We need a cheap pair of hand hedge shears for home gardeners, sold through garden centres and hardware stores.
They will be used with two hands on hedges and shrubs, for an hour or two at a time, a few weekends a year.

1. **Cutting.** Green stems up to 6 mm close to the pivot, and soft shoots right out to the tips. At least 160 mm of cutting length.
2. **Effort.** Allow for 150 N on each grip in the hardest normal cut. Closing the shears empty should take no more than 10 N on each grip.
3. **Abuse.** Some owners will force a branch that is too thick. 250 N on each grip must bend nothing for good.
4. **Opening.** At least 60 degrees between the blades.
5. **Hands.** Over the rear 90 mm of the grips, where the hands sit, we want at least 60 mm between the grips when the shears are shut. Their undersides must be at least 25 mm above the top of the blades, to keep the knuckles out of the foliage.
6. **Size and mass.** Shut, the shears go in a carton 550 x 180 x 100 mm inside. No more than 750 g.
7. **Upkeep.** The owner can sharpen them with a file and take up wear at the pivot with common household tools. The pivot setting must not drift in use.
8. **Weather.** Wet cuttings, sap and a damp shed. The grips must not loosen as they get wet and dry out.
9. **Volume and price.** 100,000 a year, at the low end of the market. Cost matters more than finish.
10. **Maker.** A hand-tool works with its own press shop. It does not mould plastics, and there is money for one large press tool. Assembly is by hand with simple presses.

---

### What the hands put in

A hand centred about 50 mm from the end of its grip sits 250 mm behind the pivot in the layout below. At 150 N it gives 150 × 250 = 37.5 Nm. That is 750 N on a stem 50 mm in front of the pivot and 188 N at the tip, 200 mm out. A 6 mm stem has 28 mm² of section, so the shears offer 750 / 28 = 27 MPa near the heel. The tip is for soft shoots.

The pivot carries hand and stem together: 150 + 750 = 900 N. The abuse case scales everything by 1.67.

### Choosing the layout

| Question | Chosen | Alternative | Why it loses |
|---|---|---|---|
| Cutting action | Two blades that slide past each other | One blade closing on a flat anvil | The anvil must meet the whole edge at once; crossing edges load one point at a time |
| Pivot to tip | 200 mm | 250 mm | Tip force falls to 150 N, and only about 5 mm of carton length is left |
| Handle lift | 15° | 10° | Only about 12 mm under the grips, against the 25 mm asked |
| Grip | Turned wood | Steel tube | Cold and slippery when wet, and the works cannot mould a sleeve for it |
| Pivot | Bolt and lock nut | Rivet | The owner cannot take up wear |
| Closing stop | Lugs on the shanks | Rubber buffers | Two more pieces to buy and fix |

Shut, the shears measure about 495 x 160 x 90 mm.

### Two blades from one outline

There is money for one large press tool, so both blades share one outline in 3.5 mm C45 plate. Only the pivot hole and the place and direction of the bend differ. The outline is 35 mm wide at the pivot, and from 80 mm ahead of it the back curves in to save weight.

The blades lie one on the other, but their lugs must meet edge to edge. The lower shank therefore starts to rise 32 mm behind the pivot and the upper one 12.3 mm later. At 15° that makes up the 3.3 mm step between them, and both shanks lie in one plane. The heel's corners are within 30 mm of the pivot, so they swing clear of the lower bend.

The shank is narrowest at the scallop, 22.7 mm. On the upper blade this lies ahead of the bend, where the plate is ground to 3.4 mm. At 150 N:

- Bending in the plane: 150 × 210 / (3.4 × 22.7² / 6) = about 108 MPa.
- Twist, because the hand is 55 mm above the blades: 3 × 150 × 55 / (22.7 × 3.4²) = about 94 MPa.

Together these are equivalent to about 195 MPa, or 325 MPa in the abuse case. Annealed plate yields near 340 MPa. That leaves nothing for local peaks or for a push square to the blades, so the shank would stay bent. Hardening therefore runs from the tip to 100 mm behind the pivot, through the shank and the root of the tang. At 48 HRC the steel yields near 1300 MPa and a file still cuts it. Local peaks at the scallop and tang root are estimated at 515 MPa for 150 N, still to be tested.

### Keeping the edges in touch

Each inner face is ground smooth. The edge is one arc of about 1570 mm radius, with a 13° bevel reaching 12.2 mm back and a 40° facet about 1.4 mm wide that does the cutting. Each blade is bowed 1.5 mm toward its mate, so the edges press wherever they cross. When the lugs meet, the tips overlap by about 3 mm.

### A pivot that holds its setting

The bolt's 8 mm square neck sits in a square hole in the lower blade, so bolt and nut move with that blade. The upper blade turns on the plain 8 mm journal, where the pressure is 900 / (8 × 3.4) = 33 MPa.

A split spring washer squeezed from 4 to 2.1 mm presses the blades together with about 380 N. Wear of 0.1 mm costs about 5% of that squeeze. The upper blade slides under a greased thrust washer. The drag there is 380 × 0.12 × 5.5 mm = 0.25 Nm, less than the roughly 0.8 Nm that the nut's nylon ring is expected to hold. The nut takes a 13 mm spanner.

### Fixing steel in wood

Each blade ends in a flat tang that reaches 85 mm into its handle, 18 mm wide at the root and tapering to 10 mm before its point. The bore is stepped 14, 11 and 9 mm, so the tang's edges cut their own seat, 0.5 to 2 mm deep each side. Three barbs on each edge resist pulling out, and epoxy fills the space beside the flat.

Driving the tang tries to split the wood, so a steel ferrule hoops the nose. The nose is turned dry and 0.4 mm oversize, so damp tightens it. The ferrule's slot seats on the tang's 1.5 mm root radii and sets the depth.

### Pieces and how they are made

| Piece | Material | Process | What it asks of the shape |
|---|---|---|---|
| Blades, 2 | C45, 3.5 mm | Pierced, trimmed and bent in a press tool, bowed, hardened, ground, lacquered | 6 mm inside bend radius; corners 1.5 mm or more, except at the barbs and shoulders; 0.1 mm stock on the inner face |
| Handles, 2 | Beech | Turned, drilled, sanded, lacquered | Smooth curves, grain along the axis, stepped bore from one end |
| Ferrules, 2 | DC01, 0.8 mm | Blanked, drawn, trimmed, slotted, plated | Wall opens toward the mouth; rounded bottom |
| Pivot bolt | 23MnB4 | Cold-headed, thread rolled, tempered, zinc plated | Neck and journal without undercuts |
| Thrust washer, spring washer, nut | Steel | Bought: DIN 988, DIN 7980, DIN 985 | M8 pivot |

### Putting it together

1. Press a ferrule on each handle and punch a dimple through its wall into the wood.
2. Dose each bore with 5.5 ml of epoxy and drive the handle on its tang until the ferrule seats.
3. Push the bolt up through the lower blade, grease the pivot and lay the upper blade on.
4. Add thrust washer, spring washer and nut. Run the nut down until the spring washer is flat, then ease it 30°, which is 0.1 mm.

### Check against the brief

| Need | Verdict |
|---|---|
| 1. 160 mm of edge | Met: 180 mm ground |
| 1. 6 mm stems, shoots at the tip | To be tested |
| 2. 150 N in a normal cut | Peaks near 40% of yield by estimate; to be tested |
| 2. 10 N to close empty | About 4 N greased at the pivot: 380 × 0.12 × (5.5 + 15) / 250. The rub of the bowed edges comes on top and has to be worked out; to be tested |
| 3. 250 N bends nothing | In the closing direction, peaks near 860 MPa against 1300 by estimate; to be tested. Square to the blades, about 255 N by estimate, a thin margin that plate 0.05 mm under size uses up; plate limit and tang width to be settled, then tested |
| 4. 60° opening | Met: free to 106° |
| 5. 60 mm between grips | Met: about 70 mm at the front of the hand zone |
| 5. 25 mm above the blades | Met: 28 mm at the same place |
| 6. Carton | Met: 495 x 160 x 90 mm |
| 6. 750 g | About 725 g at nominal sizes (blades 420, handles 230, ferrules 40, pivot and epoxy 35). Not yet sure: beech 11% denser adds the last 25 g, so the handles need a top weight |
| 7. Sharpening and pivot wear | Met: 48 HRC edge, 13 mm nut |
| 7. Setting does not drift | To be tested |
| 8. Weather, tight grips | To be tested |
| 9. Low price | Not costed |
| 9. 100,000 a year | Not shown: press, hardening and assembly times have to be worked out |
| 10. Maker's limits | No moulded pieces made in-house: met. One outline serves both blades, but a layout must still show that one large tool can take both holes and both bends |

Trade-offs I accept at this price:

- **No opening stop.** At 106° the upper blade's back runs onto the lower shank.
- **No cushion.** The lugs meet steel on steel.
- **No cross pin.** Barbs, friction and epoxy alone hold each handle on. Grips have to be soaked and dried in a test; if one loosens, a pin must be added.
- **Narrow front.** The gap between the handles shrinks to about 35 mm near the ferrules, so a hand slid forward has less room.

Still open, besides the other points that the table leaves to be shown or tested:

- **Force square to the blades.** The tang is only 3.5 mm thick that way. It starts to bend at 1300 × (18 × 3.5² / 6) / 187 = about 255 N on one grip. The scallop holds to 1300 × (22.7 × 3.4² / 6) / 210 = about 270 N, and the 35 mm wide blade across its 8.2 mm pivot hole to 1300 × ((35 − 8.2) × 3.4² / 6) / 250 = about 270 N. Need 3 asks 250 N, and this sets both plate and width: in 3 mm plate the tang would bend at about 190 N, and even in 3.5 mm plate a blade 31 mm wide at the pivot would bend at 1300 × ((31 − 8.2) × 3.4² / 6) / 250 = about 230 N. So thin a margin has to be tested, with a pull of 250 N square to the blades. Plate of 3.45 mm already brings the tang down to 1300 × (18 × 3.45² / 6) / 187 = about 248 N, so before release the plate needs a lower limit on thickness: about 3.47 mm with this tang, or about 3.39 mm with a wider one, as the blade at its pivot hole is then the weakest place.

design.py (build123d, millimetres) builds the pieces and their assembly, and ends with product, the parts list, where each made piece names the folder of its shop programs. Its other words: bodies: what moves as one, the first standing still; joins: how the copies of a body hold; joints: a tree, each at 0 in the pose drawn; holds_by: the pair that keeps a setting, or hand, or load; stops: copies that meet at the end of a range; order: each copy with the way it comes from, and how far; show: about six seconds of the product at work; stands: false if it is held, hung or bolted down; set: formed after fitting; yearly: how many are made in a year; spec: the ratings, loads, sizes and flows of such a product.

FILE: design.py
"""Hedge shears: two stamped blades on one pivot bolt, with turned handles and drawn ferrules."""
from math import asin, cos, degrees, hypot, radians, sqrt, tan

from build123d import *


# Blade blank, in the flat: the pivot is the origin, the tip points to -y, the ground inner face is z = 0
STEEL = "steel C45"
PLATE = 3.5
FACE_STOCK = 0.1  # ground off the inner face
BLADE_T = PLATE - FACE_STOCK
BLADE_L = 200
EDGE_X, BACK_X = -15, 20  # the two sides at the pivot
TIP_EDGE_X, TIP_BACK_X = -2.2, 1.2
BACK_STRAIGHT = 80  # the back curves to the tip from here
NECK_Y = 14  # the shank leaves the edge side here
HEEL = [(BACK_X, 22), (0, 28.5)]
SCALLOP = [(-0.5, 35.5), (-6.5, 39), (-6.5, 50)]
LUG = [(0, 56.5), (0, 62.5)]  # the stop face, on the centre line of the closed shears
SHOULDER, SHOULDER_W = (-30, 66.5), 22  # where the shank meets the ferrule
SHANK_R = 110  # outer curve of the shank
SPLAY = 8.5  # of tang and handle from the centre line
TANG_W, TANG_L, TANG_STRAIGHT = 18, 85, 3  # parallel through the ferrule's slot, then tapered
TANG_END_W, TANG_POINT_W, TANG_POINT_L = 10, 7, 10
BARBS, BARB_L, BARB_H = (42, 54, 66), 5, 0.8  # so far from the ferrule's end; they stand proud of both edges
CORNER_R, SCALLOP_R, SMALL_R = 1.5, 4, 0.4
PIVOT_HOLE = 8.2  # round in the upper blade, square in the lower

# Bend: the lower shank starts to rise first, so that both lie in one plane and the lugs meet
LIFT, BEND_R, BEND_K = 15, 6, 0.43
BEND_L = radians(LIFT) * (BEND_R + BEND_K * PLATE)
LOWER_BEND = 32  # from the pivot, along the tang
UPPER_BEND = LOWER_BEND + (PLATE - 2 * FACE_STOCK) / tan(radians(LIFT))

# Cutting edge: one long arc, with a wide bevel and a narrow, steeper facet
EDGE_R = (BLADE_L**2 + (TIP_EDGE_X - EDGE_X) ** 2) / (2 * (TIP_EDGE_X - EDGE_X))
EDGE_STOCK = 0.2  # ground off the stamped edge
BEVEL_START, BEVEL_W, BEVEL_ANGLE = 20, 12.2, 13
BEVEL_FOOT = BEVEL_W - BLADE_T / tan(radians(BEVEL_ANGLE))
FACET_ANGLE = 40
BOW = 1.5  # a free blade's tip stands so far toward its mate, so that the edges press wherever they cross
BOW_START, BOW_END = 15, 185  # one even arc between these distances from the pivot
HARD_BEHIND = 100  # hardened from the tip to so far behind the pivot, with shank, lug and the tang's root; the barbed end stays soft

# Ferrule and handle, along z from the ferrule's closed end
FERRULE_L, FERRULE_END_D, FERRULE_MOUTH_D, FERRULE_R = 31, 27, 31.6, 2.4
FERRULE_T, SLOT_PLAY = 0.8, 0.2
SLOT_W, SLOT_T = TANG_W + SLOT_PLAY, PLATE + SLOT_PLAY
SEAT = CORNER_R - sqrt(CORNER_R**2 - (CORNER_R - SLOT_PLAY / 2) ** 2)  # the slot's ends seat on the tang's root radii, so far from the shoulders
DIMPLE_Z, DIMPLE_D, DIMPLE_DEPTH = 25, 3, 0.8
DIMPLE_TURN = 45  # from the top of the handle
HANDLE_L, HANDLE_D, BUTT_D, BUTT_R = 236, 32, 32.5, 5
WAIST_Z, WAIST_D = 115, 30  # the swell turns into the waist here
NOSE_Z = FERRULE_L + 0.4
NOSE_TIGHT = 0.4  # the nose is turned dry, and the ferrule crushes it by so much across
BORES = [(14, 30), (11, 56), (9, 88)]  # diameter, depth: under the tang's width, so that its edges cut their own seat as it is driven
DRILL_POINT = 118

# Pivot: M8 x 1.25 bolt, DIN 988 ring as thrust washer, DIN 7980 spring washer, DIN 985 lock nut
BOLT_D, BOLT_PITCH, BOLT_L = 8, 1.25, 19
BOLT_CHAMFER, BOLT_CUP_D, BOLT_CUP_DEPTH = 0.8, 4, 0.6
JOURNAL_END, THREAD_START = 6.9, 7.4  # the plain shank runs right through the upper blade; the thread runs out in the washers
ROLL_D = BOLT_D - 0.65 * BOLT_PITCH
FULL_THREAD = THREAD_START + (BOLT_D - ROLL_D) / 2
HEAD_D, HEAD_H, HEAD_RIM = 18, 3.5, 1
SQUARE_W, SQUARE_L = 8, 2.9  # the square neck is shorter than a blade is thick
WASHER_D, WASHER_BORE, WASHER_T = 14, 8.1, 1
SPRING_D, SPRING_BORE, SPRING_T, SPRING_SPLIT = 12.7, 8.1, 2, 6  # the split in degrees
SPRING_FREE, SPRING_FITTED = 4, 2.1  # squeezed by the nut to about 380 N
NUT_FLATS, NUT_HEX_H, NUT_H, NUT_CROWN_D = 13, 5.5, 8, 12.2
NUT_CROWN_R, NUT_RING_D, NUT_RING_SUNK = 0.9, 9.6, 0.5
NUT_TURN = 30

# Opening between the blades: as drawn, where the lugs meet, and where the upper blade's back meets the lower shank
OPEN, SHUT, WIDEST = 7.4, 0.3, 106.4

ALONG_TANG = Rot(0, 0, SPLAY)
TANG = Pos(SHOULDER) * ALONG_TANG
FERRULE_SLOPE = (FERRULE_MOUTH_D - FERRULE_END_D) / 2 / FERRULE_L


def blank_outline():
    """The outline that both blades share."""
    def both_sides(half):
        return [(TANG * Pos(x, y)).position for x, y in half + [(-x, y) for x, y in half[::-1]]]

    def flank(y, proud=0):
        return (TANG_W + (TANG_END_W - TANG_W) * (y - TANG_STRAIGHT) / (TANG_L - TANG_POINT_L - TANG_STRAIGHT)) / 2 + proud, y

    shoulder, root, point = (SHOULDER_W / 2, -SEAT), (TANG_W / 2, -SEAT), (TANG_POINT_W / 2, TANG_L)
    start, end = flank(TANG_STRAIGHT), flank(TANG_L - TANG_POINT_L)
    barbs = [corner for y in BARBS for corner in (flank(y), flank(y, BARB_H), flank(y + BARB_L))]
    tang = both_sides([shoulder, root, start, *barbs, end, point])
    with BuildSketch() as outline:
        with BuildLine():
            edge = TangentArc((EDGE_X, 0), (TIP_EDGE_X, -BLADE_L), tangent=(0, -1))
            back = TangentArc((BACK_X, -BACK_STRAIGHT), (TIP_BACK_X, -BLADE_L), tangent=(0, -1))
            Line(edge @ 1, back @ 1)
            Polyline(back @ 0, *HEEL, *SCALLOP, *LUG, *tang)
            RadiusArc(tang[-1], (EDGE_X, NECK_Y), -SHANK_R)
            Line((EDGE_X, NECK_Y), edge @ 0)
        make_face()

        def corners(points):
            return [vertices().sort_by_distance(p)[0] for p in points]

        fillet(corners([*SCALLOP[1:], (EDGE_X, NECK_Y), *both_sides([start, end])]), SCALLOP_R)
        fillet(corners([edge @ 1, back @ 1, *HEEL, SCALLOP[0], *LUG, *both_sides([root, point])]), CORNER_R)
        fillet(corners(both_sides([shoulder, *barbs[::3]])), SMALL_R)
    return outline.sketch


def fold(bend, way, length=BEND_L):
    """Where the bend takes the metal that lies so far past its start. way: 1 away from the inner face, -1 toward it."""
    axis = Pos(0, bend, BLADE_T + BEND_R if way > 0 else -FACE_STOCK - BEND_R)
    return ALONG_TANG * axis * Rot(way * LIFT * length / BEND_L, 0, 0) * Pos(0, -length, 0) * (ALONG_TANG * axis).inverse()


def make_blade(bend, way, square_hole):
    """Drawn as it lies on its mate, with its bow pressed flat."""
    with BuildPart() as blank:
        with BuildSketch(Plane.XY.offset(-FACE_STOCK)):
            add(blank_outline())
            if square_hole:
                RectangleRounded(PIVOT_HOLE, PIVOT_HOLE, CORNER_R, mode=Mode.SUBTRACT)
            else:
                Circle(PIVOT_HOLE / 2, mode=Mode.SUBTRACT)
        extrude(amount=PLATE)
    across = Plane(ALONG_TANG * Pos(0, bend) * Rot(-90, 0, 0))
    blade_part = split(blank.part, across, Keep.BOTTOM)
    bend_sections = [fold(bend, way, s) * section(blank.part, across.offset(s)) for s in (0, BEND_L / 2, BEND_L)]
    shank = fold(bend, way) * split(blank.part, across.offset(BEND_L), Keep.TOP)
    with BuildPart() as blade:
        add(blade_part)
        loft(bend_sections)
        add(shank)
        # ground inner face: the wheel runs out in the bend, or stops before it
        with Locations(ALONG_TANG * Pos(0, bend + BEND_L * (way > 0))):
            Box(BLADE_L, 2 * BLADE_L, PLATE, align=(Align.CENTER, Align.MAX, Align.MAX), mode=Mode.SUBTRACT)
        # bevel and facet, swung about the centre of the edge
        centre = Pos(EDGE_X + EDGE_R, 0) * Rot(0, 0, degrees(asin(BEVEL_START / EDGE_R)))
        for angle, foot in ((BEVEL_ANGLE, BEVEL_FOOT), (FACET_ANGLE, EDGE_STOCK)):
            low, high = (foot + z / tan(radians(angle)) - EDGE_R for z in (-PLATE, PLATE))
            with BuildSketch(Plane(centre * Rot(90, 0, 0))):
                Polygon((low, -PLATE), (high, PLATE), (low, PLATE), align=None)
            revolve(axis=Axis(centre.position, (0, 0, 1)), revolution_arc=degrees(BLADE_L / EDGE_R), mode=Mode.SUBTRACT)
    return blade.part


def make_upper_blade():
    return make_blade(UPPER_BEND, 1, square_hole=False)


def make_lower_blade():
    return make_blade(LOWER_BEND, -1, square_hole=True)


def ferrule_inside(z):
    """Inside radius of the ferrule's wall."""
    return FERRULE_END_D / 2 + FERRULE_SLOPE * z - FERRULE_T * hypot(1, FERRULE_SLOPE)


def make_ferrule(punched=True):
    with BuildPart() as ferrule:
        with BuildSketch(Plane.XZ):
            Polygon((0, 0), (FERRULE_END_D / 2, 0), (FERRULE_MOUTH_D / 2, FERRULE_L), (ferrule_inside(FERRULE_L), FERRULE_L),
                    (ferrule_inside(FERRULE_T), FERRULE_T), (0, FERRULE_T), align=None)
            fillet(vertices().sort_by_distance((FERRULE_END_D / 2, 0))[0], FERRULE_R)
            fillet(vertices().sort_by_distance((ferrule_inside(FERRULE_T), FERRULE_T))[0], FERRULE_R - FERRULE_T)
        revolve(axis=Axis.Z)
        with BuildSketch():
            Rectangle(SLOT_W, SLOT_T)
        extrude(amount=FERRULE_T, mode=Mode.SUBTRACT)
        if punched:  # a prick punch drives a small cone of the wall into the wood
            wall = Plane((ferrule_inside(DIMPLE_Z) + FERRULE_T / 2, 0, DIMPLE_Z), z_dir=(-1, 0, FERRULE_SLOPE))
            with Locations(Rot(0, 0, -90 - DIMPLE_TURN) * wall.location):
                Cone(DIMPLE_D / 2 + FERRULE_T, FERRULE_T, FERRULE_T / 2 + DIMPLE_DEPTH, align=(Align.CENTER, Align.CENTER, Align.MIN))
                with Locations((0, 0, DIMPLE_DEPTH - FERRULE_T / 2)):
                    Cone(DIMPLE_D, FERRULE_T / 4, 2 * DIMPLE_DEPTH, align=(Align.CENTER, Align.CENTER, Align.MAX), mode=Mode.SUBTRACT)
    return ferrule.part


def nose_radius(z):
    return ferrule_inside(z) + NOSE_TIGHT / 2


def handle_profile():
    """Half the turned outline, radius against length."""
    with BuildSketch() as profile:
        with BuildLine():
            swell = TangentArc((HANDLE_D / 2, NOSE_Z), (WAIST_D / 2, WAIST_Z), tangent=(0, 1))
            waist = TangentArc(swell @ 1, (BUTT_D / 2, HANDLE_L), tangent=swell % 1)
            Polyline(waist @ 1, (0, HANDLE_L), (0, FERRULE_T), (nose_radius(FERRULE_T), FERRULE_T), (nose_radius(NOSE_Z), NOSE_Z), swell @ 0)
        make_face()
        fillet(vertices().sort_by_distance(waist @ 1)[0], BUTT_R)
        fillet(vertices().sort_by_distance((nose_radius(FERRULE_T), FERRULE_T))[0], FERRULE_R)
    return profile.sketch


def drill_tip(diameter, depth):
    return depth + diameter / 2 / tan(radians(DRILL_POINT / 2))


def make_handle():
    """Drawn as turned and drilled, before ferrule and tang crush the wood."""
    with BuildPart() as handle:
        with BuildSketch(Plane.XZ):
            add(handle_profile())
        revolve(axis=Axis.Z)
        for diameter, depth in BORES:
            with BuildSketch(Plane.XZ):
                Polygon((0, 0), (diameter / 2, 0), (diameter / 2, depth), (0, drill_tip(diameter, depth)), align=None)
            revolve(axis=Axis.Z, mode=Mode.SUBTRACT)
    return handle.part


def make_pivot_bolt():
    """Cup head on z = 0, the shank along +z."""
    with BuildPart() as bolt:
        with BuildSketch(Plane.XZ):
            with BuildLine():
                dome = TangentArc((0, -HEAD_H), (HEAD_D / 2, -HEAD_RIM), tangent=(1, 0))
                cup = TangentArc((0, BOLT_L - BOLT_CUP_DEPTH), (BOLT_CUP_D / 2, BOLT_L), tangent=(1, 0))
                Polyline(dome @ 1, (HEAD_D / 2, 0), (BOLT_D / 2, 0), (BOLT_D / 2, JOURNAL_END), (ROLL_D / 2, THREAD_START),
                         (BOLT_D / 2, FULL_THREAD), (BOLT_D / 2, BOLT_L - BOLT_CHAMFER), (BOLT_D / 2 - BOLT_CHAMFER, BOLT_L), cup @ 1)
                Line(cup @ 0, dome @ 0)
            make_face()
        revolve(axis=Axis.Z)
        with BuildSketch():
            RectangleRounded(SQUARE_W, SQUARE_W, CORNER_R)
        extrude(amount=SQUARE_L)
    return bolt.part


def make_thrust_washer():
    with BuildPart() as washer:
        with BuildSketch():
            Circle(WASHER_D / 2)
            Circle(WASHER_BORE / 2, mode=Mode.SUBTRACT)
        extrude(amount=WASHER_T)
    return washer.part


def make_spring_washer():
    """Drawn as the nut squeezes it."""
    rise, radius = SPRING_FITTED - SPRING_T, (SPRING_D + SPRING_BORE) / 4
    with BuildPart() as washer:
        with BuildSketch(Plane.XZ), Locations((radius, SPRING_T / 2)):
            Rectangle(SPRING_T, SPRING_T)
        with BuildLine():
            Helix(rise * 360 / (360 - SPRING_SPLIT), rise, radius, lefthand=True)
        sweep(is_frenet=True)
    return washer.part


def make_lock_nut():
    # the nylon ring is drawn in one with the nut
    corner = NUT_FLATS / 2 / cos(radians(30))
    bevel = (corner - NUT_FLATS / 2) * tan(radians(30))
    with BuildPart() as nut:
        with BuildSketch(Plane.XZ):
            Polygon((BOLT_D / 2, 0), (NUT_FLATS / 2, 0), (corner, bevel), (corner, NUT_HEX_H - bevel), (NUT_FLATS / 2, NUT_HEX_H), (NUT_CROWN_D / 2, NUT_HEX_H),
                    (NUT_CROWN_D / 2, NUT_H), (NUT_RING_D / 2, NUT_H), (NUT_RING_D / 2, NUT_H - NUT_RING_SUNK),
                    (BOLT_D / 2, NUT_H - NUT_RING_SUNK), align=None)
            fillet(vertices().sort_by_distance((NUT_CROWN_D / 2, NUT_H))[0], NUT_CROWN_R)
        revolve(axis=Axis.Z)
        with BuildSketch():
            RegularPolygon(NUT_FLATS / 2, 6, major_radius=False)
        extrude(amount=NUT_H, mode=Mode.INTERSECT)
    return nut.part


PIVOT = Pos(0, 0, HEAD_H + BLADE_T)
UPPER = PIVOT * Rot(0, 0, OPEN / 2)
LOWER = PIVOT * Rot(0, 0, -OPEN / 2) * Rot(0, 180, 0)
ON_TANG = TANG * Pos(0, 0, PLATE / 2 - FACE_STOCK) * Rot(-90, 0, 0)
LEFT = UPPER * fold(UPPER_BEND, 1) * ON_TANG
RIGHT = LOWER * fold(LOWER_BEND, -1) * ON_TANG * Rot(0, 0, 180)
UP = Vector(0, 0, 1)

if __name__ == "__main__":
    handle, ferrule = make_handle(), make_ferrule()
    assembly = Compound(children=[
        LOWER * make_lower_blade(),  # Lower blade-1
        UPPER * make_upper_blade(),  # Upper blade-1
        *[place * handle for place in (RIGHT, LEFT)],  # Handle
        *[place * ferrule for place in (RIGHT, LEFT)],  # Ferrule
        PIVOT * Pos(0, 0, -BLADE_T) * Rot(0, 0, -OPEN / 2) * make_pivot_bolt(),  # Pivot bolt-1
        PIVOT * Pos(0, 0, BLADE_T) * make_thrust_washer(),  # Thrust washer-1
        PIVOT * Pos(0, 0, BLADE_T + WASHER_T) * make_spring_washer(),  # Spring washer-1
        PIVOT * Pos(0, 0, BLADE_T + WASHER_T + SPRING_FITTED) * Rot(0, 0, NUT_TURN) * make_lock_nut(),  # Lock nut-1
    ])


def handle_steps(n, place):
    """A ferrule is pressed on a handle and prick-punched; the bore is dosed with 5.5 ml of epoxy, and the two are driven on the tang."""
    back = Plane(place).z_dir
    return [{"group": f"handle {n}", "steps": [{"put": [f"Handle-{n}"]}, {"put": [f"Ferrule-{n}"], "from": -back, "travel": 40}]},
            {"put": [f"@handle {n}"], "from": back, "travel": TANG_L + 5}]


product = {
    "name": "Hedge shears",
    "yearly": 100000,
    "pieces": {
        "Lower blade": {"folder": "lower_blade", "material": STEEL, "finish": "#7d5d56 steel"},
        "Upper blade": {"folder": "upper_blade", "material": STEEL, "finish": "#7d5d56 steel"},
        "Handle": {"folder": "handle", "material": "beech", "finish": "beech"},
        "Ferrule": {"folder": "ferrule", "material": "steel DC01", "finish": "#c9a088 nickel", "set": True},
        "Pivot bolt": {"folder": "pivot_bolt", "material": "bolt steel 23MnB4", "finish": "zinc steel",
                       "threads": [{"male": True, "d": BOLT_D, "pitch": BOLT_PITCH, "from": [0, 0, FULL_THREAD], "to": [0, 0, BOLT_L]}]},
        "Thrust washer": {"bought": f"shim ring {BOLT_D} x {WASHER_D} x {WASHER_T}, steel, DIN 988", "material": "steel strip, cold rolled",
                          "finish": "steel", "grams": 0.8},
        "Spring washer": {"bought": f"spring lock washer M8, DIN 7980, square section, {SPRING_BORE} x {SPRING_D} x {SPRING_T}, free height {SPRING_FREE}",
                          "material": "spring steel", "finish": "zinc steel", "grams": 1},
        "Lock nut": {"bought": f"nylon-insert lock nut M8, DIN 985, {NUT_FLATS} across flats, {NUT_H} high", "material": "steel", "finish": "zinc steel",
                     "grams": 5, "threads": [{"male": False, "d": BOLT_D, "pitch": BOLT_PITCH, "from": [0, 0, 0], "to": [0, 0, NUT_H - NUT_RING_SUNK]}]},
    },
    # the spring washer's ends bite nut and thrust washer, so these stand with the bolt, and the upper blade slides under them on grease
    "bodies": {"lower half": ["Lower blade-1", "Handle-1", "Ferrule-1", "Pivot bolt-1", "Thrust washer-1", "Spring washer-1", "Lock nut-1"],
               "upper half": ["Upper blade-1", "Handle-2", "Ferrule-2"]},
    "joins": [["Handle-1", "Lower blade-1", "press"], ["Handle-2", "Upper blade-1", "press"],
              ["Handle-1", "Lower blade-1", "glue"], ["Handle-2", "Upper blade-1", "glue"],  # epoxy fills the bore beside the tang and seals the slot
              ["Ferrule-1", "Handle-1", "press"], ["Ferrule-2", "Handle-2", "press"],
              ["Ferrule-1", "Handle-1", "stake"], ["Ferrule-2", "Handle-2", "stake"]],  # the dimple
    "joints": [{"name": "open", "type": "hinge", "on": "lower half", "moves": "upper half", "at": PIVOT.position, "axis": UP,
                "range": [SHUT - OPEN, WIDEST - OPEN], "holds_by": ["Upper blade-1", "Lower blade-1"]}],  # the spring washer presses them together
    "stops": [{"joint": "open", "at": SHUT - OPEN, "between": ["Upper blade-1", "Lower blade-1"]},  # the lugs
              # no stop is provided for opening: far past the working stroke the upper blade wedges on the rising lower shank
              {"joint": "open", "at": WIDEST - OPEN, "between": ["Upper blade-1", "Lower blade-1"]}],
    "order": [{"put": ["Lower blade-1"]}, *handle_steps(1, RIGHT),
              {"put": ["Pivot bolt-1"], "from": -UP, "travel": 20},
              {"group": "upper half", "steps": [{"put": ["Upper blade-1"]}, *handle_steps(2, LEFT)]},
              {"put": ["@upper half"], "from": UP, "travel": 30},  # journal and both faces round the hole are greased with lithium grease
              {"put": ["Thrust washer-1"], "from": UP, "travel": 15},
              {"put": ["Spring washer-1"], "from": UP, "travel": 15},
              {"put": ["Lock nut-1"], "from": UP, "travel": 15}],  # run down until the spring washer lies flat, then eased 30 degrees
    "spec": {"size": [None, 500, None], "grams": 725,
             "loads": [{"joint": "open", "newtons": 150},  # a hand on the grip, and the stem that it cuts near the heel
                       {"on": "Upper blade-1", "newtons": 750, "way": [1, 0, 0], "at": (UPPER * Pos(EDGE_X + 1, -50)).position}]},
    "stands": False,  # it is held in both hands
    "show": [{"move": {"open": 55}, "seconds": 1.4}, {"move": {"open": SHUT - OPEN}, "seconds": 0.8},
             {"move": {"open": 35}, "seconds": 0.9}, {"move": {"open": SHUT - OPEN}, "seconds": 0.6},
             {"move": {"open": 35}, "seconds": 0.9}, {"move": {"open": SHUT - OPEN}, "seconds": 0.6}, {"move": {"open": 0}, "seconds": 0.6}],
}
